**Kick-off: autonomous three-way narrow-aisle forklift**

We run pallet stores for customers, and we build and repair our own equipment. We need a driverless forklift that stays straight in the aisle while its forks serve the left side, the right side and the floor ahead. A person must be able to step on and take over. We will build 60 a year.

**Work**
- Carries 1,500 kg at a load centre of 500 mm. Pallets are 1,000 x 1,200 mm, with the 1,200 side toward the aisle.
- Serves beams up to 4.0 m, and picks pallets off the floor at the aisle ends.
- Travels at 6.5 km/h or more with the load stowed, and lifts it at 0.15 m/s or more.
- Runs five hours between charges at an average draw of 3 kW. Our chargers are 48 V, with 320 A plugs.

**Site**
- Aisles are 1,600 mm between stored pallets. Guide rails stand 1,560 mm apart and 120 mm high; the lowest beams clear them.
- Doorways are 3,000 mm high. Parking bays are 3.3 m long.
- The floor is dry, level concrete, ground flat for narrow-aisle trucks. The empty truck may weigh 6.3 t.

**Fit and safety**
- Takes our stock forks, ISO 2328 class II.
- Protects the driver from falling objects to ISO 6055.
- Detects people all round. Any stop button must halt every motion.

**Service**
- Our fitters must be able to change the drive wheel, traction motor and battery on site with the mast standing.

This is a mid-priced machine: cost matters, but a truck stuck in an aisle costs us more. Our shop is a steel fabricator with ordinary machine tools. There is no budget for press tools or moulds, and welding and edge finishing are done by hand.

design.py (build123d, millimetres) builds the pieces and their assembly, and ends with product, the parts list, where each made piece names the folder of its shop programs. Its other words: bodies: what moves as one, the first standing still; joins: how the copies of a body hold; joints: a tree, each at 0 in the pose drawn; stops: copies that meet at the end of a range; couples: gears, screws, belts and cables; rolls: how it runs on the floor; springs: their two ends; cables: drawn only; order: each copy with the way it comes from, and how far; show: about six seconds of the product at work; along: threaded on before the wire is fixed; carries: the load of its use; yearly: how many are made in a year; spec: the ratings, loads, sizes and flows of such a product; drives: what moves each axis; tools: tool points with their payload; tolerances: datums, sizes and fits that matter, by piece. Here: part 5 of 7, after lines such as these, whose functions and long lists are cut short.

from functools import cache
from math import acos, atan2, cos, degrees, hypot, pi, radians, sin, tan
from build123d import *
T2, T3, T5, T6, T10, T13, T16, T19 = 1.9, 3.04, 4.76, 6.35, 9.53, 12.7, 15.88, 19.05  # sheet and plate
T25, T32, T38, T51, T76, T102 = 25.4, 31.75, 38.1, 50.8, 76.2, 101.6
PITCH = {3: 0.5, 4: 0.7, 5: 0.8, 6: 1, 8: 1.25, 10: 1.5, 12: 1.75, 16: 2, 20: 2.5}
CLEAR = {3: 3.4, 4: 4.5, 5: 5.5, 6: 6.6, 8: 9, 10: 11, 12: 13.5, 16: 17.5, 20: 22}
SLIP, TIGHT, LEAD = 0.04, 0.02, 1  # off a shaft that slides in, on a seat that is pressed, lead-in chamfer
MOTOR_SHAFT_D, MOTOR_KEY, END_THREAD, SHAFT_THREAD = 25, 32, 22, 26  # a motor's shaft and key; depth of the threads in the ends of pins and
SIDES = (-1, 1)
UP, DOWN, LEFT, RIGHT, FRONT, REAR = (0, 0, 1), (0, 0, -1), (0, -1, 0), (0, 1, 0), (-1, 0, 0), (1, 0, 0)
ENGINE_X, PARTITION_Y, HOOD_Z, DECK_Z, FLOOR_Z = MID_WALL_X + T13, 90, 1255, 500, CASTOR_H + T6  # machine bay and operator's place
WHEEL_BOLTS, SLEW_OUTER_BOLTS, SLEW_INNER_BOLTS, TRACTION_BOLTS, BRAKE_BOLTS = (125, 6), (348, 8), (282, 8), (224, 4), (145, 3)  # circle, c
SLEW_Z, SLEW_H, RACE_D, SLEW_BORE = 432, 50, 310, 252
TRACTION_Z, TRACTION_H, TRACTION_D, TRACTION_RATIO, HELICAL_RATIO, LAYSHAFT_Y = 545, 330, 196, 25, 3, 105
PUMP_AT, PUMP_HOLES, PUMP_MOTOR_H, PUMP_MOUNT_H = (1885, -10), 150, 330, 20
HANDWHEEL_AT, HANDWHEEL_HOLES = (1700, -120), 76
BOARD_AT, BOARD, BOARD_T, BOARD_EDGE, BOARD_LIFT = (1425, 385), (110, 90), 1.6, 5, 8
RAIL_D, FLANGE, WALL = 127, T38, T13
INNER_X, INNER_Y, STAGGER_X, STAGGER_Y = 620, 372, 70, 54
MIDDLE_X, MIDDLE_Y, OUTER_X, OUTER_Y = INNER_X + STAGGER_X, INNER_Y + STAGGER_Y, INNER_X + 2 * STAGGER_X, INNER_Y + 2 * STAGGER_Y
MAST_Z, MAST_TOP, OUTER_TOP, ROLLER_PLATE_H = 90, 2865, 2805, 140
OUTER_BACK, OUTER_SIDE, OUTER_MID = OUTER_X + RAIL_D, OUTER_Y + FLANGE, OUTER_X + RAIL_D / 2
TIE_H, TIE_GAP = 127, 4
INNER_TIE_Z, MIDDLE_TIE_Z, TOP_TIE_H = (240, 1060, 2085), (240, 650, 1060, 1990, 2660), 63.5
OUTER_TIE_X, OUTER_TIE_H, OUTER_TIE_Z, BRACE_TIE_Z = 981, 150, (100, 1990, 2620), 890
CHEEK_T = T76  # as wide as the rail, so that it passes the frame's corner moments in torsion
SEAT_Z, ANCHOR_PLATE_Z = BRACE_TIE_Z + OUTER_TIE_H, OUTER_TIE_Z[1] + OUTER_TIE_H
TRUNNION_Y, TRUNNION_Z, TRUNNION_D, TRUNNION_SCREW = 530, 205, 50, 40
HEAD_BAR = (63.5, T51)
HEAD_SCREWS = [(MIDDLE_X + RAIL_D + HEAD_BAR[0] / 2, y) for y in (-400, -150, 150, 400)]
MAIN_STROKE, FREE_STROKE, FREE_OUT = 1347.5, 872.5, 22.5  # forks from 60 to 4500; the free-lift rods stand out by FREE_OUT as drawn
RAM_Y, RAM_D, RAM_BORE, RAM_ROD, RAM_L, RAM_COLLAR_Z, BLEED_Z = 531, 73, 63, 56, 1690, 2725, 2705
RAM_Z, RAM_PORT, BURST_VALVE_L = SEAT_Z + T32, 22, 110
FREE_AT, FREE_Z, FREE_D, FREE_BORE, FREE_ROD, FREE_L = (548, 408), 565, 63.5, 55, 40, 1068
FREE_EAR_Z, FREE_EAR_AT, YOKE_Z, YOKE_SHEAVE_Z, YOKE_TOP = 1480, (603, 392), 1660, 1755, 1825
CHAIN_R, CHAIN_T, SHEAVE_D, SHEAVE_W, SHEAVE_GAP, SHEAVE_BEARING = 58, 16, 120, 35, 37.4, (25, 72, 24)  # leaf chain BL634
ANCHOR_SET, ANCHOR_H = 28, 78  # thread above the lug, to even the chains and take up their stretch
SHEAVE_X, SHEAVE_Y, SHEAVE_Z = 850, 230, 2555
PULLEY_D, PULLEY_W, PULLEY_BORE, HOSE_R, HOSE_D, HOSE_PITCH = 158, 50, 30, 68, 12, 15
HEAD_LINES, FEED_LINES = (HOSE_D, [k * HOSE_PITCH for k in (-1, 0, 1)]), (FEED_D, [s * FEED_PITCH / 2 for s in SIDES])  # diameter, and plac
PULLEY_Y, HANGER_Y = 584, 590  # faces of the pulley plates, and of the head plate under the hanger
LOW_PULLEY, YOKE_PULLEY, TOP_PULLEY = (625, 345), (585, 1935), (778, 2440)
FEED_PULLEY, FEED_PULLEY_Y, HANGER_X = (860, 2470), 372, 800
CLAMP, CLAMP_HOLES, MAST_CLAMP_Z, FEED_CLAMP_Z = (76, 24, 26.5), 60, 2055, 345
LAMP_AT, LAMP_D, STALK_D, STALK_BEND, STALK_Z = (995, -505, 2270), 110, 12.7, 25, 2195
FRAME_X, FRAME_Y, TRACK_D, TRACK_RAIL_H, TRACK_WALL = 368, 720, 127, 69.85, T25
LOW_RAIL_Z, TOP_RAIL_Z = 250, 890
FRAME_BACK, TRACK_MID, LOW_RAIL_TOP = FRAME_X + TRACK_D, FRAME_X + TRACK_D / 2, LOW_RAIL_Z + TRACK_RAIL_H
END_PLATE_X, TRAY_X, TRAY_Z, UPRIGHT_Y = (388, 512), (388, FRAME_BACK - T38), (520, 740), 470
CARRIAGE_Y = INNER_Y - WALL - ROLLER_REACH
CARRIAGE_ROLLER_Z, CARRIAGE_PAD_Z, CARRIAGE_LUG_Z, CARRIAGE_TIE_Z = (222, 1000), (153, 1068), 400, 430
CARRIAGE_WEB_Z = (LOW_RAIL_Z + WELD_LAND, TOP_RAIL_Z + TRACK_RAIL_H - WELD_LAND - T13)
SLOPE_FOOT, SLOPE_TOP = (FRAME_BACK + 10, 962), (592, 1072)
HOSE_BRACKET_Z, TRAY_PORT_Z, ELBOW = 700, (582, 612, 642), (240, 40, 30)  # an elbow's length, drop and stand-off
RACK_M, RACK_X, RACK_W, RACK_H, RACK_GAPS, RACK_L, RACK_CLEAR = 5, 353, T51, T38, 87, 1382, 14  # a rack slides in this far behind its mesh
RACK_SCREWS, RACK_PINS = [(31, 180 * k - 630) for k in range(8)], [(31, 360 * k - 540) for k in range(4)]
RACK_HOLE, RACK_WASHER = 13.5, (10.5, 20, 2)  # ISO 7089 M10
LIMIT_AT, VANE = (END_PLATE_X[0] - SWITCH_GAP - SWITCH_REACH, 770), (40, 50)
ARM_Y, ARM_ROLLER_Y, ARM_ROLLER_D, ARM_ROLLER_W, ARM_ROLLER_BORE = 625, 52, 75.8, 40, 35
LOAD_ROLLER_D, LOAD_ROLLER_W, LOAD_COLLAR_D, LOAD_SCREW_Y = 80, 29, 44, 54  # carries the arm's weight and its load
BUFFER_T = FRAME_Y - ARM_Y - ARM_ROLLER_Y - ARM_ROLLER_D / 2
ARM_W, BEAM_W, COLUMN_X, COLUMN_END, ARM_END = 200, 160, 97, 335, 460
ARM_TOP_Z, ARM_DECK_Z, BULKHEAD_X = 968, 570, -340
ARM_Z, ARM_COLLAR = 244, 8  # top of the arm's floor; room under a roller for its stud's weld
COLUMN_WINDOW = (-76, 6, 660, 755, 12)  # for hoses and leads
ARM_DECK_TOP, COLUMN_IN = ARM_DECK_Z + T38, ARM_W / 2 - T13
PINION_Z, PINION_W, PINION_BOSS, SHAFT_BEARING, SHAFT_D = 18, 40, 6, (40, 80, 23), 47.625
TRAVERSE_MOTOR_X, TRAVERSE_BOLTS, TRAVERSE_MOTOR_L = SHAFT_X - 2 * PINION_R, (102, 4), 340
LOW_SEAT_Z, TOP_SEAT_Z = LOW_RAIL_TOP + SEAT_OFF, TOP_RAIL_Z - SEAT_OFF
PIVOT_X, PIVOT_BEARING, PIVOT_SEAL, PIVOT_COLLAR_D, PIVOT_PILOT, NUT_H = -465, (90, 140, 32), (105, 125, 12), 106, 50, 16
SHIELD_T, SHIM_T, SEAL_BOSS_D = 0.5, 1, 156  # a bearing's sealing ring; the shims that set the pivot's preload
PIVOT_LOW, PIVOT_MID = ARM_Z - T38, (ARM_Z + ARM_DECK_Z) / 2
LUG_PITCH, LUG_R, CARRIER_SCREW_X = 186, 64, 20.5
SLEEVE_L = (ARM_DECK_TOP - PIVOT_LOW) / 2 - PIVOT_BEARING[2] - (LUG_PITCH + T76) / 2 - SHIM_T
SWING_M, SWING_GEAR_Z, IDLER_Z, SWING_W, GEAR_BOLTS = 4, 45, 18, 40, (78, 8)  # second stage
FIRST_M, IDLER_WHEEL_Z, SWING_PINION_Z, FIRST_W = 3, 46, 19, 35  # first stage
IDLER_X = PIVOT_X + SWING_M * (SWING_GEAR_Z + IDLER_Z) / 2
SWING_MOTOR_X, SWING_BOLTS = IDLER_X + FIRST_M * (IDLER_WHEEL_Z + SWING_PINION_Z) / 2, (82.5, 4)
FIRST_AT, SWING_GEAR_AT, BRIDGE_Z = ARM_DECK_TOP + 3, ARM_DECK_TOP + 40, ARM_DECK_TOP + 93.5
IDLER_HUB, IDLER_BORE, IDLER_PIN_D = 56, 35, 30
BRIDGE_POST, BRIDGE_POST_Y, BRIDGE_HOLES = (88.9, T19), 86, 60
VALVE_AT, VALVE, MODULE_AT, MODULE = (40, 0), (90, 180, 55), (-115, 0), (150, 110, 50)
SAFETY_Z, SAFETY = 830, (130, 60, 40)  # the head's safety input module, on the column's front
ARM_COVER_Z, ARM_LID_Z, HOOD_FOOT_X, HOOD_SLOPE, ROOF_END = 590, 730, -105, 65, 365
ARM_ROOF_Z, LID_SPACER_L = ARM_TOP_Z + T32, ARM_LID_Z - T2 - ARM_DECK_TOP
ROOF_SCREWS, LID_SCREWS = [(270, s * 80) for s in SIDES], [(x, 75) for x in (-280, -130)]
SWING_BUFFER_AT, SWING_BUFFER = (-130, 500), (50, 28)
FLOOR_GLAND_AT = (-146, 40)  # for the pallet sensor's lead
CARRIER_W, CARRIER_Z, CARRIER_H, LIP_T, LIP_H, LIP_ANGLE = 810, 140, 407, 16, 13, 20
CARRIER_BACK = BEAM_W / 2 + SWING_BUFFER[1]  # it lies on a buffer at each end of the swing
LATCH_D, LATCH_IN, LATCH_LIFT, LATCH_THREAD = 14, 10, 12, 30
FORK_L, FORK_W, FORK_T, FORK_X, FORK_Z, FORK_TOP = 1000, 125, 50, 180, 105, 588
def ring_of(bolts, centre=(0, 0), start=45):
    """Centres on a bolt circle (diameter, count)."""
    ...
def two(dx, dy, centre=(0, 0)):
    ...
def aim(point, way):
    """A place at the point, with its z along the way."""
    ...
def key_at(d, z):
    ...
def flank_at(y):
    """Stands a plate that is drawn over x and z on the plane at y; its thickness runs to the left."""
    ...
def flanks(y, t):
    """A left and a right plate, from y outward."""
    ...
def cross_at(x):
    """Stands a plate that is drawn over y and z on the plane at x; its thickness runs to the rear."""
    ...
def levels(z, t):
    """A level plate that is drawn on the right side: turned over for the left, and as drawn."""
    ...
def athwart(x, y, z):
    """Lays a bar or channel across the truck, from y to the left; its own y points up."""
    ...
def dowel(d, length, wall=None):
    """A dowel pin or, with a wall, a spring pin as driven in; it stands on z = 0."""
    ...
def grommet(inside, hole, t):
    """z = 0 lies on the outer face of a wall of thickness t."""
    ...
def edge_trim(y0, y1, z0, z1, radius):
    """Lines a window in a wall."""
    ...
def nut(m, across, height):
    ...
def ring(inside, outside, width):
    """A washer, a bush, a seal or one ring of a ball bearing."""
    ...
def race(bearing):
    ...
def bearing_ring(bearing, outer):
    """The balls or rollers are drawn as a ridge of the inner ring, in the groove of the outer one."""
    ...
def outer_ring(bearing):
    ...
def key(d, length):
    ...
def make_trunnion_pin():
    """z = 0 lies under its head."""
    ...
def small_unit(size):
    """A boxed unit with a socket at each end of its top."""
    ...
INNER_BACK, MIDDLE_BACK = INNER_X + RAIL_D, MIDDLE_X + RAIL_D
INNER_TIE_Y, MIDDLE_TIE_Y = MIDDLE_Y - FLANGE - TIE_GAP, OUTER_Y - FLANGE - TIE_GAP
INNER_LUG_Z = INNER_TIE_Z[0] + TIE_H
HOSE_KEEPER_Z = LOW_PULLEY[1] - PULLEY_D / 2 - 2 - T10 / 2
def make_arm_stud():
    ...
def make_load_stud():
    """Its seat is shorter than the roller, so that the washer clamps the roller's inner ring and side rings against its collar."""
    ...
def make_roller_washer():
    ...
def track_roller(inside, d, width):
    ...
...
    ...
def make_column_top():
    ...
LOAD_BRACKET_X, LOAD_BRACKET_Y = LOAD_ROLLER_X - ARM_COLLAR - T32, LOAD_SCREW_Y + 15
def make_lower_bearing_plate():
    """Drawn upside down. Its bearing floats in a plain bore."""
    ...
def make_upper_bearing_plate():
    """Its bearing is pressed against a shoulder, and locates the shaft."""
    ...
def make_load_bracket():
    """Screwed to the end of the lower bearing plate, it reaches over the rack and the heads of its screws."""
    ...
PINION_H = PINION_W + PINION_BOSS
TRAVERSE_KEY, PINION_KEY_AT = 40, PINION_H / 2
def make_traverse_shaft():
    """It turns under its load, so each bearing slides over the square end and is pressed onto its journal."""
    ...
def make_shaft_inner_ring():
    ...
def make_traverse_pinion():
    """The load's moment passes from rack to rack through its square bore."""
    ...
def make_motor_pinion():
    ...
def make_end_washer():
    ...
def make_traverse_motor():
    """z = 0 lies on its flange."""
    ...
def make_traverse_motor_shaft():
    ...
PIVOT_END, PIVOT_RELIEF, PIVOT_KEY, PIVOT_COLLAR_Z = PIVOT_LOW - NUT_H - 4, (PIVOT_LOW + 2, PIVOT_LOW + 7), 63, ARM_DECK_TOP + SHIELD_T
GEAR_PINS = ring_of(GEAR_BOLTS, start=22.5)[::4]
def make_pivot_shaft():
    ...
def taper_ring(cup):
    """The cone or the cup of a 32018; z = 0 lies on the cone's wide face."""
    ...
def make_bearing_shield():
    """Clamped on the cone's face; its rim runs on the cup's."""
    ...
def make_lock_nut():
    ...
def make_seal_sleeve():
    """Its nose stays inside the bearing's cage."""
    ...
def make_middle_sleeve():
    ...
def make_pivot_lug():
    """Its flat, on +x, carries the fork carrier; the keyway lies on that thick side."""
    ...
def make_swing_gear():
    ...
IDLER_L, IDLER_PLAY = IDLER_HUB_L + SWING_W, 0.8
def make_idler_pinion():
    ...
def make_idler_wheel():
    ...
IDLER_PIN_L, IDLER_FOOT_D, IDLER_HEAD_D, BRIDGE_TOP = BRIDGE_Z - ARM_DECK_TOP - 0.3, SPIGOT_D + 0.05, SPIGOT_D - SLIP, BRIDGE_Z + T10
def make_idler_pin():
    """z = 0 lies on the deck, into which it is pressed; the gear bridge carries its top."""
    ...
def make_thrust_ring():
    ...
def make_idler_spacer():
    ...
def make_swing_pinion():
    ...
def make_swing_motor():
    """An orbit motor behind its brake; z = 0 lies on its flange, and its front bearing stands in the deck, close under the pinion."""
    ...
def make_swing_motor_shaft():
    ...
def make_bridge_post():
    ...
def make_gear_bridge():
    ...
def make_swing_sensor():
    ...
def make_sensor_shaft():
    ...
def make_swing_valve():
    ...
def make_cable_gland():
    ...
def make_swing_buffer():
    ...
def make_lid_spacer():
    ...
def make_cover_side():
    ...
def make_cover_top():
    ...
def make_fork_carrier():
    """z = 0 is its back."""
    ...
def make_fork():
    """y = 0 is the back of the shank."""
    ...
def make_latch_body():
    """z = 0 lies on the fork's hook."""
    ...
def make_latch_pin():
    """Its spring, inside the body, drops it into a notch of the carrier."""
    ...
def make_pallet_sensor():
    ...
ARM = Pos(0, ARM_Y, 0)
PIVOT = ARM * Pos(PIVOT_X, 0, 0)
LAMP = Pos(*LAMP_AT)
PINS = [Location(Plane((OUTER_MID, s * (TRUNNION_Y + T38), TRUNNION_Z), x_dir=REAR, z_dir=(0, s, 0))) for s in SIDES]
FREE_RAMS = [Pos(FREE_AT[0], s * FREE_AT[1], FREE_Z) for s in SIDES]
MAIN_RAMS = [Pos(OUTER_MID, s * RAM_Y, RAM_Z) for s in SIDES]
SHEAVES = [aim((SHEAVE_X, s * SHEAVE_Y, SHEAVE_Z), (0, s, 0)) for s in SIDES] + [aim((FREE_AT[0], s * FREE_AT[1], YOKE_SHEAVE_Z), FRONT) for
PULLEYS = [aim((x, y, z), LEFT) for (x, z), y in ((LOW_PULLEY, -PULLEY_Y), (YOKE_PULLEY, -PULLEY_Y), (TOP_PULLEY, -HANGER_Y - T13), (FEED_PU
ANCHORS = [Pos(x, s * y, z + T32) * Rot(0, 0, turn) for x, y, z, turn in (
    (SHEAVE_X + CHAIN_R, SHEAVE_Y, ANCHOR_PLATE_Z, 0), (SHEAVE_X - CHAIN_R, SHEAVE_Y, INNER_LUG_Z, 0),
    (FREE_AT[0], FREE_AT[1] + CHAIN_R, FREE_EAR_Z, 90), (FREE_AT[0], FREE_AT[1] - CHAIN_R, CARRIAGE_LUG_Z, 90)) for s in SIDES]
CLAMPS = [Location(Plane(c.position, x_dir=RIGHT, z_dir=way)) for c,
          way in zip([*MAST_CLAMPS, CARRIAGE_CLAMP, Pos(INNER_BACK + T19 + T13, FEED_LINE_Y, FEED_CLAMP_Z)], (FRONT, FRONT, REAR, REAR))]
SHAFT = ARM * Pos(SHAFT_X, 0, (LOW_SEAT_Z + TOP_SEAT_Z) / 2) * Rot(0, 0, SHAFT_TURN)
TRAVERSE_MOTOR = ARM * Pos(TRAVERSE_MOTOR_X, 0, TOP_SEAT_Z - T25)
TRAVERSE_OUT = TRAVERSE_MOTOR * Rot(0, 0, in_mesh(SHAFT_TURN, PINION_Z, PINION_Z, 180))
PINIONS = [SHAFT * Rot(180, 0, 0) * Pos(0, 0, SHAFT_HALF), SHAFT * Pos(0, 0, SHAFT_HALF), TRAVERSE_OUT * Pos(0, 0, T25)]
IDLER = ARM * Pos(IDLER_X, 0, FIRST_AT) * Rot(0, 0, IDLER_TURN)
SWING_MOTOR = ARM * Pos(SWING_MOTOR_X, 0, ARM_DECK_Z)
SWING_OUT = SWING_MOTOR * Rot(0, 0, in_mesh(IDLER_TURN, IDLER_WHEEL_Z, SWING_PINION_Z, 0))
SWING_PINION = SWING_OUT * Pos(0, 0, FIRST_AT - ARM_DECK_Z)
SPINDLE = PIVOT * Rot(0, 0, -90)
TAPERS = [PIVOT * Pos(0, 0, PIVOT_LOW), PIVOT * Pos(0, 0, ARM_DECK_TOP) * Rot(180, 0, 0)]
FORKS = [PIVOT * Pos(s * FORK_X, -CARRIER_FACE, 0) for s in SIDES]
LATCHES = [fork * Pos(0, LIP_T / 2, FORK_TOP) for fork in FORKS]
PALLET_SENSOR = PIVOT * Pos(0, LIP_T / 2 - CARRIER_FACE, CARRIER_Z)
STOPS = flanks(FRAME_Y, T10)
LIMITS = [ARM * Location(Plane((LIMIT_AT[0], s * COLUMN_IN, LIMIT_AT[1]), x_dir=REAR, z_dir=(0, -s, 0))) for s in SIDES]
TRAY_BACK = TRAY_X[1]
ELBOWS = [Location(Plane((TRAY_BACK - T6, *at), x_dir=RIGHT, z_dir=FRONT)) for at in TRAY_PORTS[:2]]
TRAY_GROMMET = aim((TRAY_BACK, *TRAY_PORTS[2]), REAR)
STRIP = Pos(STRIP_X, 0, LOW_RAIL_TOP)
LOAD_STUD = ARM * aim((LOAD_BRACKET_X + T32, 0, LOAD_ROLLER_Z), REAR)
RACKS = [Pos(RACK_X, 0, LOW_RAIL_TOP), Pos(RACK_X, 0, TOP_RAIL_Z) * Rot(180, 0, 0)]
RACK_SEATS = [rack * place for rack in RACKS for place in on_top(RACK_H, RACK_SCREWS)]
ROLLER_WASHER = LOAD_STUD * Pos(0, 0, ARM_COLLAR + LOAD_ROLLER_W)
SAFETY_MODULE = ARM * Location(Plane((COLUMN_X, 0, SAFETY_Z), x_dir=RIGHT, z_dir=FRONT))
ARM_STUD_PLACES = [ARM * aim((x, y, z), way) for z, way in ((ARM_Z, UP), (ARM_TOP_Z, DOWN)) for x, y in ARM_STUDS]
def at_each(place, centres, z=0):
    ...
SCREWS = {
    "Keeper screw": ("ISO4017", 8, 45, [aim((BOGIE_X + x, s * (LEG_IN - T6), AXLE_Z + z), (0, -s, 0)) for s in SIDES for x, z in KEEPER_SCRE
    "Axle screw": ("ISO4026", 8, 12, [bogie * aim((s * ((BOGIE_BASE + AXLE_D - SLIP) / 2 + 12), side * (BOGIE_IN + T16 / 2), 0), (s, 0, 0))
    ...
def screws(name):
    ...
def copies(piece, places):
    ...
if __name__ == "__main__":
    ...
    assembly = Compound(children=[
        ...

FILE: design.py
        Pos(INNER_BACK - T19 / 2, 0, INNER_TIE_Z[0]) * make_centre_post(),  # Centre post-1
        Pos(0, 0, MAST_TOP - T25) * make_inner_top_plate(),  # Inner top plate-1
        *copies(make_inner_chain_lug(), [Pos(0, s * SHEAVE_Y, INNER_LUG_Z) for s in SIDES]),  # Inner chain lug
        *copies(make_ram_foot(), levels(FREE_Z - T32, T32)),  # Ram foot
        *copies(make_ram_gusset(), flanks(INNER_Y + FLANGE - T19 - 6, T19)),  # Ram gusset
        *copies(make_ram_lug(), levels(FREE_EAR_Z - T25, T25)),  # Ram lug
        cross_at(INNER_BACK + T19) * make_clamp_pad(),  # Clamp pad-1
        cross_at(INNER_X - T19) * make_low_pulley_arm(),  # Low pulley arm-1
        flank_at(T19 - PULLEY_Y) * make_low_pulley_plate(),  # Low pulley plate-1
        athwart(LOW_PULLEY[0], -PULLEY_Y, HOSE_KEEPER_Z) * make_hose_keeper(),  # Hose keeper-1
        *copies(make_middle_tie(), [athwart(MIDDLE_BACK + T19 / 2, MIDDLE_TIE_Y, z + TIE_H / 2) for z in MIDDLE_TIE_Z]),  # Middle tie
        athwart(HEAD_SCREWS[0][0], MIDDLE_TIE_Y, MAST_TOP - HEAD_BAR[1] / 2) * make_head_bar(),  # Head bar-1
        *copies(make_sheave_lug(), [flank_at(s * SHEAVE_Y + k * (SHEAVE_GAP + T19) / 2 + T19 / 2) for s in SIDES for k in SIDES]),  # Sheave lug
        flank_at(FEED_PULLEY_Y + T19) * make_feed_pulley_lug(),  # Feed pulley lug-1
        Pos(0, 0, MAST_TOP) * make_head_plate(),  # Head plate-1
        flank_at(-HANGER_Y) * make_pulley_hanger(),  # Pulley hanger-1
        *copies(make_tie_cheek(), [Pos(0, 0, z) * place for z in OUTER_TIE_Z[:2] for place in flanks(OUTER_SIDE - CHEEK_T, CHEEK_T)]),  # Tie cheek
        *copies(make_top_tie_cheek(), [Pos(0, 0, OUTER_TIE_Z[2]) * place for place in flanks(OUTER_SIDE - CHEEK_T, CHEEK_T)]),  # Top tie cheek
        *copies(make_outer_tie(), [Pos(0, 0, z) * cross_at(OUTER_TIE_X) for z in OUTER_TIE_Z]),  # Outer tie
        *copies(make_brace_cheek(), flanks(OUTER_SIDE, T19)),  # Brace cheek
        cross_at(OUTER_TIE_X) * make_brace_tie(),  # Brace tie-1
        *copies(make_ram_seat(), levels(SEAT_Z, T32)),  # Ram seat
        Pos(0, 0, SEAT_Z) * make_seat_plate(),  # Seat plate-1
        Pos(0, 0, ANCHOR_PLATE_Z) * make_anchor_plate(),  # Anchor plate-1
        Pos(0, 0, MAST_CLAMP_Z - T19 / 2) * make_clamp_bracket(),  # Clamp bracket-1
        *copies(make_ram_collar(), levels(RAM_COLLAR_Z, T13)),  # Ram collar
        *copies(make_collar_stay(), flanks(OUTER_SIDE, T10)),  # Collar stay
        Pos(0, 0, OUTER_TOP) * make_outer_top_plate(),  # Outer top plate-1
        *copies(make_trunnion_block(), flanks(OUTER_Y + WALL, T32)),  # Trunnion block
        *copies(make_trunnion_pin(), PINS),  # Trunnion pin
        *copies(ring(TRUNNION_D + 0.2, 62, TRUNNION_Y - OUTER_Y - WALL - T32), [aim((OUTER_MID, s * TRUNNION_Y, TRUNNION_Z), (0, -s, 0)) for s in SIDES]),  # Trunnion shim
        Pos(OUTER_BACK, LAMP_AT[1], STALK_Z) * make_lamp_stalk(),  # Lamp stalk-1
        LAMP * make_work_lamp(),  # Work lamp-1
        LAMP * aim((0, 0, LAMP_D / 2 + 6), FRONT) * make_lamp_lens(),  # Lamp lens-1
        *copies(make_main_ram(), MAIN_RAMS),  # Main ram
        *copies(ram_rod(RAM_BORE, RAM_ROD, MAST_TOP - RAM_Z, 16), MAIN_RAMS),  # Main ram rod
        *copies(make_burst_valve(), [ram * aim((RAM_D / 2, 0, RAM_PORT), REAR) for ram in MAIN_RAMS]),  # Hose-burst valve
        *copies(make_bleed_screw(), [ram * aim((-RAM_D / 2, 0, BLEED_Z - RAM_Z), FRONT) for ram in MAIN_RAMS]),  # Bleed screw
        FREE_RAMS[0] * mirror(make_free_lift_ram(), Plane.XZ),  # Left free-lift ram-1
        FREE_RAMS[1] * make_free_lift_ram(),  # Right free-lift ram-1
        FREE_RAMS[0] * ram_rod(FREE_BORE, FREE_ROD, YOKE_Z - FREE_Z, 10, FREE_OUT),  # Left free-lift rod-1
        FREE_RAMS[1] * ram_rod(FREE_BORE, FREE_ROD, YOKE_Z - FREE_Z, 10, FREE_OUT),  # Right free-lift rod-1
        *copies(make_yoke_base(), [Pos(FREE_AT[0], s * FREE_AT[1], YOKE_Z) for s in SIDES]),  # Yoke base
        *copies(make_yoke_cheek(), [Pos(0, s * FREE_AT[1], 0) * cross_at(FREE_AT[0] + k * (SHEAVE_GAP + T19) / 2 - T19 / 2) for s in SIDES for k in SIDES]),  # Yoke cheek
        Pos(FREE_AT[0], -FREE_AT[1], YOKE_TOP) * make_yoke_pulley_arm(),  # Yoke pulley arm-1
        flank_at(T19 - PULLEY_Y) * make_yoke_pulley_plate(),  # Yoke pulley plate-1
        Pos(*FREE_AT, YOKE_TOP) * make_yoke_cap(),  # Yoke cap-1
        *copies(make_sheave(), SHEAVES),  # Chain sheave
        *[p * Pos(0, 0, -SHEAVE_GAP / 2 + 0.2) * ring(SHEAVE_BEARING[0], race(SHEAVE_BEARING), SHEAVE_GAP - 0.4) for p in SHEAVES],  # Sheave bearing inner ring
        *[p * Pos(0, 0, -SHEAVE_BEARING[2] / 2) * outer_ring(SHEAVE_BEARING) for p in SHEAVES],  # Sheave bearing outer ring
        *copies(make_sheave_pin(), [p * Pos(0, 0, YOKE_W / 2) for p in SHEAVES]),  # Sheave pin
        *copies(make_chain_anchor(), ANCHORS),  # Chain anchor
        *copies(nut(16, 24, 14.8), [p * Pos(0, 0, -T32 - 14.8) for p in ANCHORS]),  # Anchor nut
        *copies(nut(16, 24, 8), ANCHORS),  # Anchor lock nut
        *copies(make_hose_pulley(), [p * Pos(0, 0, 1) for p in PULLEYS[:3]]),  # Hose pulley
        PULLEYS[3] * Pos(0, 0, 1) * make_feed_pulley(),  # Feed pulley-1
        *copies(make_pulley_bush(), PULLEYS),  # Pulley bush
        *copies(line_clamp(*HEAD_LINES), CLAMPS[0::2]),  # Hose clamp
        *copies(line_clamp(*FEED_LINES), CLAMPS[1::2]),  # Feed clamp

        Pos(TRACK_MID, -FRAME_Y, LOW_RAIL_TOP) * Rot(-90, 0, 0) * make_bottom_rail(),  # Bottom rail-1
        athwart(TRACK_MID, FRAME_Y, TOP_RAIL_Z) * make_top_rail(),  # Top rail-1
        flank_at(T19 - FRAME_Y) * make_left_end_plate(),  # Left end plate-1
        flank_at(FRAME_Y) * make_right_end_plate(),  # Right end plate-1
        *copies(make_upright(), [Pos(FRAME_BACK - T38 / 2, s * UPRIGHT_Y, LOW_RAIL_TOP) for s in SIDES]),  # Upright
        Pos(TRAY_X[0], 0, TRAY_Z[0]) * make_tray(),  # Hose tray-1
        cross_at(TRAY_BACK - T6 - T3) * Pos(0, sum(TRAY_Z) / 2) * make_tray_liner(),  # Tray liner-1
        Pos(0, 0, HOSE_BRACKET_Z) * make_hose_bracket(),  # Hose bracket-1
        *copies(make_carriage_side(), flanks(CARRIAGE_Y - T32, T32)),  # Carriage side
        cross_at(FRAME_BACK) * make_carriage_tie(),  # Carriage tie-1
        *copies(make_carriage_web(), [Pos(0, 0, z) for z in CARRIAGE_WEB_Z]),  # Carriage web
        Pos(SLOPE_FOOT[0], 0, SLOPE_FOOT[1]) * Rot(0, -SLOPE, 0) * make_slope_plate(),  # Slope plate-1
        *copies(make_carriage_chain_lug(), levels(CARRIAGE_LUG_Z, T32)),  # Carriage chain lug
        STRIP * make_track_strip(),  # Track strip-1
        *copies(make_switch_vane(), [cross_at(END_PLATE_X[0]) * Pos(s * (FRAME_Y - T19 - VANE[0] / 2), LIMIT_AT[1]) for s in SIDES]),  # Switch vane
        *copies(make_rack(), RACKS),  # Rack
        *copies(ring(*RACK_WASHER), RACK_SEATS),  # Rack washer
        *copies(dowel(12, 60, 2.5), [place for rack in RACKS for place in at_each(rack, RACK_PINS, RACK_H - 60)]),  # Rack pin
        *copies(make_end_stop(), [Pos(0, 0, TOP_RAIL_Z) * place for place in STOPS]),  # End stop
        *copies(make_stop_pad(), [Pos(0, 0, TOP_RAIL_Z) * place for place in flanks(FRAME_Y - BUFFER_T, BUFFER_T)]),  # Stop pad
        *copies(make_limit_switch(), LIMITS),  # Traverse proximity switch
        *copies(make_hose_elbow(), ELBOWS),  # Hose elbow
        *copies(nut(16, 22, 6), [p * Pos(0, 0, -T6 - 6) for p in ELBOWS]),  # Bulkhead nut
        TRAY_GROMMET * grommet(HOSE_D + 0.5, CLEAR[16], T6),  # Tray grommet-1

        ARM * Pos(0, 0, PIVOT_LOW) * make_arm_floor(),  # Arm floor-1
        ARM * flank_at(T13 - BEAM_W / 2) * make_beam_side(),  # Beam side-1
        ARM * flank_at(BEAM_W / 2) * make_right_beam_side(),  # Right beam side-1
        ARM * flank_at(BEAM_W / 2 + T3) * make_beam_cover(),  # Beam cover-1
        *copies(make_seal_boss(), [p * Pos(0, 0, T38) for p in TAPERS]),  # Seal boss
        ARM * cross_at(BULKHEAD_X) * make_beam_bulkhead(),  # Beam bulkhead-1
        ARM * cross_at(COLUMN_X) * make_column_front(),  # Column front-1
        ARM * cross_at(COLUMN_X) * edge_trim(*COLUMN_WINDOW),  # Column trim-1
        *copies(make_column_side(), [ARM * place for place in flanks(COLUMN_IN, T13)]),  # Column side
        ARM * Pos(0, 0, ARM_DECK_Z) * make_arm_deck(),  # Arm deck-1
        ARM * Pos(0, 0, LOW_SEAT_Z + T38) * Rot(180, 0, 0) * make_lower_bearing_plate(),  # Lower bearing plate-1
        ARM * Pos(0, 0, TOP_SEAT_Z - T25) * make_upper_bearing_plate(),  # Upper bearing plate-1
        ARM * Pos(0, 0, ARM_TOP_Z) * make_column_top(),  # Column top-1
        *copies(make_arm_stud(), ARM_STUD_PLACES),  # Arm stud
        *copies(track_roller(ARM_ROLLER_BORE, ARM_ROLLER_D, ARM_ROLLER_W), [stud * Pos(0, 0, ARM_COLLAR) for stud in ARM_STUD_PLACES]),  # Arm roller
        ARM * cross_at(LOAD_BRACKET_X) * make_load_bracket(),  # Load bracket-1
        LOAD_STUD * make_load_stud(),  # Load stud-1
        LOAD_STUD * Pos(0, 0, ARM_COLLAR) * track_roller(ARM_ROLLER_BORE, LOAD_ROLLER_D, LOAD_ROLLER_W),  # Load roller-1
        ROLLER_WASHER * make_roller_washer(),  # Roller washer-1
        TRAVERSE_MOTOR * make_traverse_motor(),  # Traverse motor-1
        TRAVERSE_OUT * make_traverse_motor_shaft(),  # Traverse motor shaft-1
        SHAFT * make_traverse_shaft(),  # Traverse shaft-1
        *[p * Pos(0, 0, -SHAFT_BEARING[2]) * make_shaft_inner_ring() for p in PINIONS[:2]],  # Shaft bearing inner ring
        *[p * Pos(0, 0, -SHAFT_BEARING[2]) * bearing_ring(SHAFT_BEARING, True) for p in PINIONS[:2]],  # Shaft bearing outer ring
        *copies(make_traverse_pinion(), PINIONS[:2]),  # Traverse pinion
        PINIONS[2] * key_at(40, PINION_KEY_AT) * key(40, TRAVERSE_KEY),  # Pinion key-1
        PINIONS[2] * make_motor_pinion(),  # Motor pinion-1
        *copies(make_end_washer(), [p * Pos(0, 0, PINION_H) for p in PINIONS]),  # End washer
        SWING_MOTOR * make_swing_motor(),  # Swing motor-1
        SWING_OUT * make_swing_motor_shaft(),  # Swing motor shaft-1
        SWING_PINION * make_swing_pinion(),  # Swing pinion-1
        ARM * Pos(IDLER_X, 0, ARM_DECK_TOP) * make_idler_pin(),  # Idler pin-1
        ARM * Pos(IDLER_X, 0, ARM_DECK_TOP) * make_thrust_ring(),  # Thrust ring-1
        IDLER * make_idler_pinion(),  # Idler pinion-1
        *copies(ring(IDLER_PIN_D, IDLER_BORE + TIGHT, 30), [IDLER, IDLER * Pos(0, 0, IDLER_L - 30)]),  # Idler bush
        IDLER * key_at(IDLER_HUB, FIRST_W / 2) * key(IDLER_HUB, MOTOR_KEY),  # Idler key-1
        IDLER * make_idler_wheel(),  # Idler wheel-1
        ARM * Pos(IDLER_X, 0, FIRST_AT + IDLER_L + IDLER_PLAY) * make_idler_spacer(),  # Idler spacer-1
        *[p * Pos(0, 0, T38) * ring(*PIVOT_SEAL) for p in TAPERS],  # Pivot seal
        *copies(taper_ring(True), TAPERS),  # Pivot bearing cup
        *copies(taper_ring(False), TAPERS),  # Pivot bearing cone
        *copies(make_bearing_shield(), TAPERS),  # Bearing sealing ring
        SPINDLE * make_pivot_shaft(),  # Pivot shaft-1
        SPINDLE * key_at(90, PIVOT_MID + LUG_PITCH / 2) * key(90, PIVOT_KEY),  # Pivot key-1
        *copies(make_seal_sleeve(), [p * Pos(0, 0, PIVOT_BEARING[2]) for p in TAPERS]),  # Seal sleeve
        *copies(ring(PIVOT_BEARING[0] + 0.1, 100, SHIM_T), [p * Pos(0, 0, PIVOT_BEARING[2] + SLEEVE_L) for p in TAPERS]),  # Pivot shim
        PIVOT * Pos(0, 0, PIVOT_MID - (LUG_PITCH - T76) / 2) * make_middle_sleeve(),  # Middle sleeve-1
        *copies(make_pivot_lug(), [SPINDLE * Pos(0, 0, PIVOT_MID + (s * LUG_PITCH - T76) / 2) for s in SIDES]),  # Pivot lug
        PIVOT * Pos(0, 0, PIVOT_LOW - SHIELD_T) * Rot(180, 0, 0) * make_lock_nut(),  # Pivot lock nut-1
        PIVOT * Pos(0, 0, SWING_GEAR_AT) * make_swing_gear(),  # Swing gear-1
        *copies(dowel(10, 60, 2), at_each(PIVOT, GEAR_PINS, SWING_GEAR_AT + SWING_W - 60)),  # Swing gear pin
        *copies(make_bridge_post(), at_each(ARM, two(0, 2 * BRIDGE_POST_Y, (IDLER_X, 0)), ARM_DECK_TOP)),  # Bridge post
        ARM * Pos(0, 0, BRIDGE_Z) * make_gear_bridge(),  # Gear bridge-1
        PIVOT * Pos(0, 0, BRIDGE_TOP) * make_swing_sensor(),  # Swing encoder-1
        PIVOT * Pos(0, 0, BRIDGE_TOP) * make_sensor_shaft(),  # Swing encoder shaft-1
        ARM * Pos(*VALVE_AT, ARM_DECK_TOP) * make_swing_valve(),  # Swing valve block-1
        ARM * Pos(*MODULE_AT, ARM_DECK_TOP) * small_unit(MODULE),  # Head controller-1
        SAFETY_MODULE * small_unit(SAFETY),  # Head safety module-1
        *copies(make_swing_buffer(), [ARM * aim((SWING_BUFFER_AT[0], s * BEAM_W / 2, SWING_BUFFER_AT[1]), (0, s, 0)) for s in SIDES]),  # Swing buffer
        ARM * aim((*FLOOR_GLAND_AT, PIVOT_LOW), DOWN) * make_cable_gland(),  # Cable gland-1
        ARM * Location(Plane((PIVOT_X, -ARM_W / 2, 0), x_dir=FRONT, z_dir=RIGHT)) * make_cover_side(),  # Cover side-1
        ARM * Pos(0, 0, ARM_LID_Z - T2) * make_cover_top(),  # Cover top-1
        *copies(make_lid_spacer(), at_each(ARM, LID_SCREWS, ARM_DECK_TOP)),  # Lid spacer

        PIVOT * flank_at(-CARRIER_BACK) * make_fork_carrier(),  # Fork carrier-1
        *copies(make_fork(), FORKS),  # Fork
        *copies(make_latch_body(), LATCHES),  # Fork latch
        *copies(make_latch_pin(), LATCHES),  # Fork latch pin
        PALLET_SENSOR * make_pallet_sensor(),  # Pallet sensor-1

        *screws("Keeper screw"),  # Keeper screw
        *screws("Axle screw"),  # Axle screw
        *screws("Wheel hatch screw"),  # Wheel hatch screw
        *screws("Manifold screw"),  # Manifold screw
        *screws("Plug screw"),  # Plug screw
        *screws("Guide screw"),  # Guide screw
        *screws("Trunnion screw"),  # Trunnion screw
        *screws("Brace screw"),  # Brace screw
        *screws("Track screw"),  # Track screw
        *screws("Retainer screw"),  # Retainer screw
        *screws("Battery clamp screw"),  # Battery clamp screw
        *screws("Wall cover screw"),  # Wall cover screw
        *screws("Battery door screw"),  # Battery door screw
        *screws("Rear door screw"),  # Rear door screw
        *screws("Hood screw"),  # Hood screw
        *screws("Console screw"),  # Console screw
        *screws("Grommet screw"),  # Grommet screw
        *screws("Heat plate screw"),  # Heat plate screw
        *screws("Unit screw"),  # Unit screw
        *screws("Board screw"),  # Board screw
        *screws("Fan screw"),  # Fan screw
        *screws("Control screw"),  # Control screw
        *screws("Handwheel screw"),  # Handwheel screw
        *screws("Post screw"),  # Post screw
        *screws("Lidar screw"),  # Lidar screw
        *screws("Scanner screw"),  # Scanner screw
        *screws("Pedal screw"),  # Pedal screw
        *screws("Encoder screw"),  # Encoder screw
        *screws("Castor screw"),  # Castor screw
        *screws("Wheel screw"),  # Wheel screw
        *screws("Slewing gear screw"),  # Slewing gear screw
        *screws("Slewing race screw"),  # Slewing race screw
        *screws("Traction motor screw"),  # Traction motor screw
        *screws("Brake screw"),  # Brake screw
        *screws("Steering motor screw"),  # Steering motor screw
        *screws("Pump motor screw"),  # Pump motor screw
        *screws("Pump screw"),  # Pump screw
        *screws("Tank screw"),  # Tank screw
        *screws("Head screw"),  # Head screw
        *screws("Collar screw"),  # Collar screw
        *screws("Hanger screw"),  # Hanger screw
        *screws("Ram screw"),  # Ram screw
        *screws("Yoke screw"),  # Yoke screw
        *screws("Pulley screw"),  # Pulley screw
        *screws("Pad screw"),  # Pad screw
        *screws("Strip screw"),  # Strip screw
        *screws("Load bracket screw"),  # Load bracket screw
        *screws("Beam cover screw"),  # Beam cover screw
        *screws("Clamp screw"),  # Clamp screw
        *screws("Rack screw"),  # Rack screw
        *screws("Roller screw"),  # Roller screw
        *screws("Stop screw"),  # Stop screw
        *screws("Switch screw"),  # Switch screw
        *screws("Pinion screw"),  # Pinion screw
        *screws("Traverse motor screw"),  # Traverse motor screw
        *screws("Swing motor screw"),  # Swing motor screw
        *screws("Swing gear screw"),  # Swing gear screw
        *screws("Bridge screw"),  # Bridge screw
        *screws("Sensor screw"),  # Sensor screw
        *screws("Head unit screw"),  # Head unit screw
        *screws("Arm cover screw"),  # Arm cover screw
        *screws("Carrier screw"),  # Carrier screw
        *screws("Fork stop screw"),  # Fork stop screw
        *screws("Pallet sensor screw"),  # Pallet sensor screw
        *screws("End screw"),  # End screw
    ])


# ================================================================ product
GREY, WHITE, BLACK, TAN = "#4d4f51 paint", "#f1f1ee paint", "#1b1b1e paint", "#dda867 plastic"
S355, S235, C45, ALLOY, CASE, DC01 = "structural steel S355", "mild steel S235", "steel C45", "alloy steel 42CrMo4", "case-hardening steel 16MnCr5", "steel DC01"


def made(material, finish, *names):
    return {name: {"folder": name.lower().replace(" ", "_"), "material": material, "finish": finish} for name in names}


def bought(what, finish, material, kg, *threads):
    return {"bought": what, "finish": finish, "material": material, "grams": round(1000 * kg, 1),
            **({"threads": [t for group in threads for t in group]} if threads else {})}


def thread(d, z0, z1, centres=((0, 0),), male=False, pitch=None):
    return [{"male": male, "d": d, "pitch": pitch or PITCH[d], "from": [x, y, z0], "to": [x, y, z1]} for x, y in centres]


def whole(what, *parts):
    """The parts of one bought unit: name, finish, material, kg, threads."""
    return {name: bought(what, *rest) for name, *rest in parts}


PIECES = {
    **made(S355, GREY, "Belly plate", "Left leg", "Right leg", "Front tie", "Guide lug", "Trunnion bracket", "Left skirt",
           "Right skirt", "Rear skirt", "Partition", "Floor plate",
           "Drive deck", "Brace", "Guide pad", "Guide arm", "Guide rib", "Post foot", "Guard post", "Guard knee", "Guard slat", "Roof tab", "Lidar plate", "Mid wall",
           "Carriage channel", "Mast channel", "Outer track channel", "Outer side channel", "Roller plate", "Inner tie", "Centre post",
           "Inner top plate", "Inner chain lug", "Ram foot",
           "Ram gusset", "Ram lug", "Low pulley arm", "Low pulley plate", "Middle tie", "Head bar", "Sheave lug", "Feed pulley lug",
           "Head plate", "Pulley hanger", "Tie cheek", "Outer tie",
           "Brace cheek", "Brace tie", "Ram seat", "Seat plate", "Anchor plate", "Clamp bracket", "Ram collar", "Outer top plate", "Trunnion block",
           "Yoke base", "Yoke cheek", "Yoke pulley arm",
           "Yoke pulley plate", "Yoke cap", "Bottom rail", "Top rail", "Left end plate", "Right end plate", "Upright", "Hose bracket", "Carriage side",
           "Carriage tie", "Carriage web", "Slope plate", "Carriage chain lug",
           "End stop", "Arm floor", "Beam side", "Beam bulkhead", "Column front", "Column side", "Arm deck", "Lower bearing plate",
           "Upper bearing plate", "Column top", "Pivot lug",
           "Fork carrier", "Mast stud", "Arm stud", "Clamp pad", "Switch vane", "Bogie plate", "Bogie tie", "Wheel hatch", "Hatch lug", "Scanner bracket",
           "Scanner guard", "Switch post", "Guard hoop", "Post strip", "Carriage stud", "Inner top tie", "Hose keeper", "Top tie cheek", "Collar stay",
           "Right beam side", "Seal boss", "Load bracket", "Load stud", "Battery retainer"),
    **made(S235, GREY, "Ballast slab", "Bay slab", "Rear slab", "Floor slab", "Shelf", "Hood ledge", "Hose tray", "Tray liner"),
    **made(S355, BLACK, "Front wall", "Post pad", "Side scanner bracket"),
    **made(S355, WHITE, "Left panel", "Right panel", "Battery door"),
    **made(DC01, WHITE, "Rear door", "Corner cover"),
    **made(DC01, BLACK, "Console", "Hood", "Grommet frame", "Fuse hatch", "Wall cover"),
    **made(DC01, GREY, "Cover side", "Cover top", "Beam cover"),
    **made(S235, BLACK, "Lamp stalk"),
    **made(S235, "zinc steel", "End washer", "Gear bridge", "Bridge post", "Wheel spacer", "Pulley bush", "Pad shim", "Axle keeper", "Castor shim", "Roller washer"),
    **made(C45, "zinc steel", "Axle", "Sheave pin"),
    **made(C45, GREY, "Trunnion pin"),
    **made(C45, "blackened steel", "Rack", "Chain sheave", "Seal sleeve", "Middle sleeve"),
    **made(ALLOY, "blackened steel", "Traverse shaft", "Pivot shaft", "Idler pin", "Bogie pin"),  # from bar that is sold quenched and tempered
    **made("wear steel 450 HB", "steel", "Track strip"),
    **made(CASE, "blackened steel", "Steering pinion", "Traverse pinion", "Motor pinion", "Swing pinion", "Idler pinion", "Idler wheel", "Swing gear"),
    **made("phosphor bronze", "bronze", "Thrust ring", "Idler spacer", "Thrust pad"),
    **made("PA6", "#33363f plastic", "Hose pulley", "Feed pulley"),
    **made("aluminium 5052-H32", "aluminium", "Heat plate"),
    **made("rubber NBR", "black rubber", "Floor mat", "Stop pad", "Hose grommet"),
    **made("FR4", "green", "Interlock board"),
    **{name: {"bought": f"{kind} M{m}x{length}", "finish": "zinc steel" if name in ("Pulley screw", "Guide screw", "Fork stop screw") else "blackened steel"}
       for name, (kind, m, length, places) in SCREWS.items()},
    "Anchor nut": {"bought": "ISO4032 M16"}, "Anchor lock nut": {"bought": "ISO4035 M16"}, "Control nut": {"bought": "CLINCH M4"}, "Hatch nut": {"bought": "CLINCH M6"},
    "Cable gland": {"bought": "GLAND M12"},
    "Clamp lock nut": {"bought": "ISO4035 M16"}, "Rack washer": {"bought": "ISO7089 M10"},
    "Rack pin": bought("spring pin ISO 8752 12 x 60", "blackened steel", "spring steel", 0.034),
    "Swing gear pin": bought("spring pin ISO 8752 10 x 60", "blackened steel", "spring steel", 0.023),
    "Thumb screw": bought("knurled thumb screw DIN 464 M6 x 10", "blackened steel", "steel", 0.028, thread(6, 0, -10, male=True)),
    **whole("double-row ball bearing 4305-2RS 25 x 62 x 24", ("Wheel bearing inner ring", "steel", "steel", 0.11), ("Wheel bearing outer ring", "steel", "steel", 0.22)),
    **whole("spherical roller bearing 22208 C3 40 x 80 x 23, greased", ("Shaft bearing inner ring", "steel", "steel", 0.19),
            ("Shaft bearing outer ring", "steel", "steel", 0.34)),
    **whole("sealed double-row sheave bearing 25 x 72 x 24 with wide inner ring", ("Sheave bearing inner ring", "steel", "steel", 0.19),
            ("Sheave bearing outer ring", "steel", "steel", 0.42)),
    **whole("taper roller bearing 32018 90 x 140 x 32", ("Pivot bearing cone", "steel", "steel", 1.15), ("Pivot bearing cup", "steel", "steel", 0.55)),
    # Mast, arm and load rollers are each drawn as one piece on the stud; their outer rings turn
    "Mast roller": bought("sealed mast roller bearing 40 x 101 x 25, chosen from outside sizes in steps of 0.3 to suit the rail", "steel", "steel", 1.1),
    "Pivot shim": bought("shim ring DIN 988 90 x 100, chosen from 0.1 to 2 to set the pivot bearings' preload", "steel", "steel", 0.012),
    "Bearing sealing ring": bought("Nilos sealing ring 32018 AV", "zinc steel", "steel", 0.045),
    "Grommet spacer": bought("spacer sleeve 6.6 x 10 x 4", "zinc steel", "steel", 0.0014),
    "Trunnion shim": bought("pack of shim rings DIN 988 50 x 62, made up to fill the gap", "steel", "steel", 0.045),
    "Tray grommet": bought("rubber cable grommet for a 17.5 mm hole", "black rubber", "rubber EPDM", 0.002),
    **{name: bought("self-adhesive rubber edge strip 13 x 2", "black rubber", "rubber EPDM", kg)
       for name, kg in (("Edge trim", 0.04), ("Duct trim", 0.007), ("Column trim", 0.01))},
    "Pump mount": bought("rubber bobbin mount 30 x 20, stud and thread M8", "black rubber", "rubber", 0.04,
                         thread(8, 0, -12, male=True), thread(8, PUMP_MOUNT_H, PUMP_MOUNT_H - 10)),
    "Branch fuse block": bought("fuse block 48 V with minus bar and two 60 A fuses", "black plastic", "PBT-GF30", 0.25),
    "Post grommet": bought("rubber cable grommet for a 20 mm hole", "black rubber", "rubber EPDM", 0.002),
    "Arm roller": bought("full-complement track roller 35 x 76 x 40, sealed, chosen from outside sizes in steps of 0.3 to suit the rail", "steel", "steel", 1.05),
    "Load roller": bought("yoke-type track roller NUTR3580 35 x 80 x 29, sealed", "steel", "steel", 0.84),
    "Pivot seal": bought("radial shaft seal 105 x 125 x 12 NBR", "black rubber", "rubber NBR", 0.07),
    "Pivot lock nut": bought("self-locking shaft nut KM18 M90 x 2", "steel", "steel", 0.56, thread(PIVOT_BEARING[0] - SLIP, 0, NUT_H, pitch=2)),
    "Idler bush": bought("bronze plain bush 30 x 35 x 30", "bronze", "bronze", 0.06),
    "Motor key": bought("parallel key DIN 6885 A 8 x 7 x 32", "steel", "steel", 0.013),
    "Idler key": bought("parallel key DIN 6885 A 10 x 8 x 32", "steel", "steel", 0.019),
    "Pinion key": bought("parallel key DIN 6885 A 12 x 8 x 40", "steel", "steel", 0.028),
    "Pivot key": bought("parallel key DIN 6885 A 25 x 14 x 63", "steel", "steel", 0.16),
    "Wide washer": bought("wide washer ISO 7093 for M10", "zinc steel", "steel", 0.012),
    "Load wheel": bought("polyurethane load wheel 145 x 127 on a steel hub", "#d9b48c plastic", "steel", 9),
    **whole("polyurethane guide roller 100 x 40 on a ball-bearing stud M20", ("Guide roller", TAN, "TPU", 0.9),
            ("Guide roller stud", "zinc steel", "steel", 0.33, thread(20, 0, 24, male=True))),
    **whole("sprung swivel castor with twin polyurethane wheel 180 x 130, 2500 kg on its stop; two die springs 38 x 127 free, 50 N/mm",
            ("Castor plate", "zinc steel", "steel", 4.5), ("Castor fork", "zinc steel", "steel", 4.5), ("Castor axle", "zinc steel", "steel", 1.5),
            ("Castor spring", "blackened steel", "spring steel", 0.3), ("Castor wheel", TAN, "steel", 12)),
    **whole("helical and spiral-bevel drive gearbox 25:1 with taper roller bearings and lip seal",
            ("Drive gearbox", BLACK, "cast iron", 62, thread(12, SLEW_Z, SLEW_Z - 22, ring_of(SLEW_OUTER_BOLTS, start=22.5)),
             thread(10, TRACTION_Z, TRACTION_Z - 22, ring_of(TRACTION_BOLTS))),
            ("Gearbox input", "steel", "steel", 1.1), ("Gearbox layshaft", "steel", "steel", 3.2),
            ("Gearbox output", "steel", "steel", 12.5, thread(16, 10, 38, ring_of(WHEEL_BOLTS)))),
    "Drive wheel": bought("polyurethane drive wheel 400 x 165 on a steel centre", TAN, "steel", 38),
    **whole("ball slewing ring 252 x 392 with outer teeth, module 4, 96 teeth", ("Slewing gear", "blackened steel", "steel", 14),
            ("Slewing race", "blackened steel", "steel", 11, thread(12, DECK_Z - SLEW_Z, DECK_Z - SLEW_Z - 24, ring_of(SLEW_INNER_BOLTS, start=22.5)))),
    **whole("AC traction motor 48 V 5.5 kW 2500 rpm with two-channel safety encoder",
            ("Traction motor", BLACK, "steel", 34, thread(8, TRACTION_H, TRACTION_H - 18, ring_of(BRAKE_BOLTS, start=0))), ("Traction rotor", "steel", "steel", 15)),
    "Traction brake": bought("spring-applied electromagnetic brake 80 N m 24 V 55 W", "zinc steel", "steel", 7.5),
    **whole("steering motor 48 V 600 W with planetary gearbox 50:1 and two-channel absolute encoder", ("Steering motor", BLACK, "steel", 10),
            ("Steering shaft", "steel", "steel", 0.7, thread(10, 0.5, 22))),
    **whole("geared servo motor 48 V 1.2 kW, 240 N m at the output of its planetary gearbox 70:1, with brake and two-channel multi-turn encoder",
            ("Traverse motor", BLACK, "steel", 15, thread(10, 0, -24, ring_of(TRAVERSE_BOLTS))),
            ("Traverse motor shaft", "steel", "steel", 1.7, thread(12, T25 + PINION_H - 0.5, T25 + PINION_H - 26.5))),
    **whole("hydraulic orbit motor 160 cm3, 300 N m, with spring-applied brake 400 N m and a front bearing for 15 kN",
            ("Swing motor", BLACK, "cast iron", 13, thread(10, 0, -20, ring_of(SWING_BOLTS))),
            ("Swing motor shaft", "steel", "steel", 0.7, thread(10, FIRST_AT - ARM_DECK_Z + FIRST_W - 0.5, FIRST_AT - ARM_DECK_Z + FIRST_W - 22.5))),
    **whole("single-acting hydraulic cylinder, rod 56, stroke 1347.5, 160 bar working and 200 peak",
            ("Main ram", "#5c5e60 paint", "steel", 18, [{"male": False, "d": 14, "pitch": 1.5, "from": [RAM_D / 2, 0, RAM_PORT], "to": [18, 0, RAM_PORT]},
                                                        {"male": False, "d": 8, "pitch": 1, "from": [-RAM_D / 2, 0, BLEED_Z - RAM_Z], "to": [7 - RAM_D / 2, 0, BLEED_Z - RAM_Z]}]),
            ("Main ram rod", "chrome", "steel", 34, thread(16, MAST_TOP - RAM_Z, MAST_TOP - RAM_Z - 30))),
    "Bleed screw": bought("bleed screw M8 x 1", "zinc steel", "steel", 0.012, thread(8, 0, -6, male=True, pitch=1)),
    **{name: piece for side in ("Left", "Right") for name, piece in whole(
        f"single-acting hydraulic cylinder, bore 55, stroke 872.5, 160 bar working and 200 peak, with anchor collar, {side.lower()} hand",
        (f"{side} free-lift ram", GREY, "steel", 9.5),
        (f"{side} free-lift rod", "chrome", "steel", 11, thread(10, YOKE_Z - FREE_Z, YOKE_Z - FREE_Z - 30))).items()},
    "Hose-burst valve": bought("hose-burst valve M14 x 1.5 with long neck and 24 degree cone", "zinc steel", "steel", 0.25, thread(14, 0, -12, male=True, pitch=1.5)),
    "Hose elbow": bought("bulkhead tube elbow M16 x 1.5 with 24 degree cone union and hose ferrule DN6", "zinc steel", "steel",
                         0.3, thread(16, 0, -22, male=True, pitch=1.5)),
    "Bulkhead nut": bought("bulkhead lock nut M16 x 1.5", "zinc steel", "steel", 0.01, thread(16, 0, 6, pitch=1.5)),
    "Hose clamp": bought("triple hose clamp for 12 mm lines", "black plastic", "PA6", 0.05),
    "Feed clamp": bought("twin hose clamp for 16 mm lines", "black plastic", "PA6", 0.05),
    "Chain anchor": bought("leaf chain anchor bolt M16 for BL634", "blackened steel", "steel", 0.3, thread(16, ANCHOR_SET - 4, -60, male=True)),
    "Fork": bought("forged fork ISO 2328 class II, 1000 x 125 x 50", "#1e2126 paint", "steel", 59,
                   thread(20, FORK_TOP, FORK_TOP - LATCH_THREAD - 3, [(0, LIP_T / 2)], pitch=1.5)),
    **whole("fork latch: index plunger M20 x 1.5 with knob, pin 14, stroke 12, spring 25 to 45 N",
            ("Fork latch", "zinc steel", "steel", 0.06, thread(20, 0, -LATCH_THREAD, male=True, pitch=1.5)), ("Fork latch pin", "blackened steel", "steel", 0.08)),
    "Lid spacer": bought("hexagon spacer M6 x 120, male and female", "zinc steel", "steel", 0.08, thread(6, 0, -10, male=True), thread(6, LID_SPACER_L, LID_SPACER_L - 14)),
    "Swing buffer": bought("rubber buffer 50 x 28 with stud M8", "black rubber", "rubber", 0.09, thread(8, 0, -11, male=True)),
    "Pump motor": bought("AC pump motor 48 V 8.6 kW with speed encoder", BLACK, "steel", 45, thread(10, PUMP_MOTOR_H, PUMP_MOTOR_H - 22, two(0, 106.4))),
    "Gear pump": bought("gear pump 14 cm3, SAE A flange, 200 bar, with suction spigot DN32 and pressure elbow DN16", "aluminium", "aluminium", 3.5),
    "Oil tank": bought("hydraulic tank 21 L with suction dip tube DN32, breather, and return filter with elbow DN19", BLACK, "steel", 13),
    "Lift manifold": bought("lift valve manifold with holding, proportional lowering and head valves, relief 180 bar, pressure sensor, 24 V 20 W coils",
                            "aluminium", "aluminium", 9),
    "Swing valve block": bought("proportional valve block with locking valves and cross-port relief 140 bar, two 24 V 20 W coils", "aluminium", "aluminium", 2.8),
    "Battery": bought("lead-acid traction battery 48 V 420 Ah in a steel case", "#23252b paint", "steel", 740),
    "Battery track": bought("battery roller track 1120 x 50", "zinc steel", "steel", 2.8),
    "Traction controller": bought("AC motor controller 48 V 350 A with precharge and brake output, CAN", "black plastic", "aluminium", 2.9),
    "Pump controller": bought("AC motor controller 48 V 450 A with precharge and valve outputs, CAN", "black plastic", "aluminium", 4.1),
    "Steering controller": bought("steering controller 48 V 60 A, CAN", "black plastic", "aluminium", 1.2),
    "Head controller": bought("servo controller 48 V 60 A with brake and valve outputs on a 24 V supply of their own, CAN", "black plastic", "aluminium", 0.9),
    "Main contactor": bought("DC contactor 48 V 400 A with mirror contact, 24 V coil", "black plastic", "PBT-GF30", 0.9),
    "Mast junction box": bought("junction box with terminals for 48 V 60 A, 24 V and CAN", "black plastic", "PC", 0.3),
    "Main fuse": bought("fuse holder with 400 A fuse", "black plastic", "PBT-GF30", 0.2),
    "Battery plug": bought("battery connector DIN 43589 320 A with two sealed feed-through studs", "#55585c plastic", "PA6", 1.1),
    "Converter": bought("DC-DC converter 48 V to 24 V 15 A with enable input, fused", "aluminium", "aluminium", 0.8),
    "Vehicle computer": bought("fanless vehicle computer 24 V 30 W with CAN and Ethernet", "aluminium", "aluminium", 1.3),
    "Safety controller": bought("two-channel safety controller 24 V with speed and position monitor, CANopen Safety", "#e2b400 plastic", "PC", 0.35),
    "Head safety module": bought("two-channel safety input module 24 V for encoders and switches, CANopen Safety", "#e2b400 plastic", "PC", 0.25),
    "Board spacer": bought("hexagon spacer M3 x 8, male and female", "brass", "brass", 0.002, thread(3, 0, -6, male=True), thread(3, BOARD_LIFT, BOARD_LIFT - 6)),
    "Fan": bought("fan 120 x 38 with finger guard, 24 V 7 W", "black plastic", "PBT-GF30", 0.3),
    "Presence pedal": bought("foot switch 24 V, two contacts", BLACK, "aluminium", 0.6),
    "Safety scanner": bought("safety laser scanner 24 V, 270 degrees, with switched fields", "black plastic", "aluminium", 0.7),
    "Warning beacon": bought("LED beacon with sounder 24 V 5 W", "#e08a1e plastic", "PC", 0.12, thread(22, 0, 20, male=True, pitch=1)),
    "Navigation lidar": bought("navigation lidar 24 V, 360 degrees", "black plastic", "aluminium", 0.8),
    "Height encoder": bought("draw-wire safety encoder 5 m, absolute, two channels", "black plastic", "aluminium", 1.1),
    **{name: bought("inductive proximity switch M18, range 8, 24 V, in a clamp block", "black plastic", "PBT-GF30", 0.12)
       for name in ("Traverse proximity switch", "Height reference switch")},
    "Pallet sensor": bought("photoelectric pallet sensor 24 V", "brass", "brass", 0.15),
    **whole("absolute magnetic kit encoder 24 V, two channels", ("Swing encoder", "black plastic", "PBT-GF30", 0.04), ("Swing encoder shaft", "steel", "steel", 0.02)),
    **whole("steering sensor with handwheel and friction brake",
            ("Steering sensor", "black plastic", "aluminium", 0.4, thread(4, 0, 5, two(HANDWHEEL_HOLES, 0))), ("Handwheel", "black plastic", "PA6", 0.4)),
    **whole("lever block with four spring-centred Hall levers", ("Lever block", "black plastic", "PA6", 0.5), ("Hand lever", "black plastic", "PA6", 0.06),
            ("Travel lever", "black plastic", "PA6", 0.03)),
    "Key switch": bought("key switch 22 mm with three contacts: off, manual, automatic", "black plastic", "zinc", 0.08, thread(22, 0, -20, male=True, pitch=1)),
    "Emergency stop button": bought("emergency stop button 22 mm, two contacts", "#c0281e plastic", "PA6", 0.06, thread(22, 0, -20, male=True, pitch=1)),
    "Switch nut": bought("panel nut M22 x 1", "black plastic", "PA6", 0.003, thread(22, 0, 6, pitch=1)),
    "Display": bought("CAN display 24 V", "black plastic", "PC", 0.5),
    **whole("LED work lamp 24 V 18 W with clamp foot", ("Work lamp", BLACK, "aluminium", 0.5), ("Lamp lens", "#aeb4c8 plastic", "PC", 0.03)),
}

# ---------------------------------------------------------------- order of assembly; each step also names the body of its copies, and their joins
BODIES, JOINS = {"chassis": []}, []


def n(name, first=1, last=None):
    return [f"{name}-{k}" for k in range(first, (last or first) + 1)]


def pair(name):
    return n(name, 1, 2)


def put(body, names, way=None, travel=400, path=None, **joins):
    """joins: kind=[copies, ...]; a list as long as names is joined one to one, any other with each of them."""
    for name, own in zip(names, [body] * len(names) if isinstance(body, str) else body):
        BODIES.setdefault(own, []).append(name)
    for kind, lists in joins.items():
        for others in lists:
            JOINS.extend([a, b, kind] for a, b in (zip(names, others) if len(others) == len(names) else [(a, b) for a in names for b in others]))
    return {"put": names, **({"path": path} if path else {"from": list(way), "travel": travel} if way else {})}


def group(name, *steps):
    return {"group": name, "steps": list(steps)}


def fit(name, way=None, travel=400, path=None):
    return {"put": ["@" + name], **({"path": path} if path else {"from": list(way), "travel": travel} if way else {})}


def screw_in(body, name, first=1, last=None, via=()):
    """Screws that share a direction; via: their way on from where they are free of the thread."""
    kind, m, length, places = SCREWS[name]
    way = way_of(places[first - 1])
    return put(body, n(name, first, last or len(places)), way, length + 2, via and [[(length + 2) * v for v in way], *via])


def way_of(place, sign=1):
    return [round(sign * v, 6) for v in Plane(place).z_dir]


def outward(k):
    return (LEFT, RIGHT)[k - 1]


def inward(k):
    return (RIGHT, LEFT)[k - 1]


LEGS, SKIRTS, PANELS = n("Left leg") + n("Right leg"), n("Left skirt") + n("Right skirt"), n("Left panel") + n("Right panel")
FRONT_WALL, MID_WALL = n("Front wall"), n("Mid wall")
WELD_CHASSIS = [  # MIG fillet welds throughout
    put("chassis", n("Belly plate")),
    put("chassis", LEGS, UP, weld=[n("Belly plate")]),
    put("chassis", n("Front tie"), UP, weld=[LEGS, n("Belly plate")]),
    put("chassis", pair("Guide lug"), FRONT, weld=[LEGS]),
    put("chassis", pair("Trunnion bracket"), UP, weld=[LEGS]),
    put("chassis", FRONT_WALL, UP, weld=[LEGS, n("Belly plate")]),
    put("chassis", SKIRTS, REAR, 900, weld=[LEGS, FRONT_WALL]),
    put("chassis", n("Ballast slab"), REAR, 900, weld=[FRONT_WALL, SKIRTS]),
    put("chassis", pair("Bay slab"), UP, 1300, weld=[FRONT_WALL, SKIRTS]),
    put("chassis", MID_WALL, UP, 1300, weld=[SKIRTS, pair("Bay slab")]),
    put("chassis", n("Rear skirt"), UP, weld=[n("Right skirt")]),
    put("chassis", pair("Hatch lug"), UP, weld=[n("Left skirt") + n("Rear skirt")]),
    put("chassis", n("Scanner guard"), REAR, 150, weld=[n("Rear skirt")]),
    put("chassis", n("Scanner bracket") + n("Switch post"), UP, weld=[n("Belly plate")]),
    put("chassis", pair("Side scanner bracket"), UP, weld=[LEGS, FRONT_WALL]),
    put("chassis", n("Partition"), UP, 1300, weld=[MID_WALL, n("Rear skirt")]),
    put("chassis", n("Rear slab") + n("Floor slab"), UP, 1300, weld=[n("Partition")]), put("chassis", n("Rear slab", 2), UP, 1300, weld=[n("Rear slab")]),
    put("chassis", n("Floor plate"), UP, 1200, weld=[MID_WALL, n("Partition"), n("Rear skirt"), n("Right skirt")]),
    put("chassis", n("Drive deck"), REAR, 500, weld=[MID_WALL, n("Partition")]),
    put("chassis", n("Shelf"), UP, weld=[FRONT_WALL, MID_WALL]),
    put("chassis", PANELS, UP, 1000, weld=[SKIRTS, FRONT_WALL, MID_WALL]),
    put("chassis", n("Corner cover"), UP, 1000, weld=[n("Right panel")]),
    put("chassis", n("Hood ledge"), UP, weld=[n("Left panel")]),
    put("chassis", pair("Post pad"), UP, weld=[PANELS, FRONT_WALL, MID_WALL]),
    put("chassis", pair("Brace"), FRONT, weld=[FRONT_WALL]),
]
JOINS.append(["Drive deck-1", "Left panel-1", "weld"])


def load_wheel(bogie, k):
    body, steps = f"load wheel {k}", []
    for j, way in ((2 * k - 1, LEFT), (2 * k, RIGHT)):
        steps += [put([body, bogie], n("Wheel bearing outer ring", j) + n("Wheel bearing inner ring", j), way, 30), put(bogie, n("Wheel spacer", j), way, 30)]
        JOINS.append([f"Wheel bearing outer ring-{j}", f"Load wheel-{k}", "press"])
    return [group(body, put(body, n("Load wheel", k)), *steps), fit(body, UP, 200), put(bogie, n("Axle", k), RIGHT, 180),
            screw_in(bogie, "Axle screw", 2 * k - 1, 2 * k)]


def bogie(k):
    body, plates = f"{('left', 'right')[k - 1]} bogie", (n("Bogie plate", 2 * k - 1), n("Bogie plate", 2 * k))
    return [group(body, put(body, plates[0]), put(body, n("Bogie tie", k), RIGHT, 50, weld=[plates[0]]), put(body, plates[1], RIGHT, 50, weld=[n("Bogie tie", k)]),
                  *load_wheel(body, 2 * k - 1), *load_wheel(body, 2 * k)),
            fit(body, UP, 200), put("chassis", n("Bogie pin", k), inward(k), 240)]


def rear_guide(k):
    return [group(f"rear guide {k}", put("chassis", n("Guide pad", k)), put("chassis", n("Guide arm", k), outward(k), weld=[n("Guide pad", k)]),
                  put("chassis", n("Guide rib", k), UP, weld=[n("Guide pad", k), n("Guide arm", k)])),
            fit(f"rear guide {k}", outward(k)), screw_in("chassis", "Guide screw", 2 * k - 1, 2 * k)]
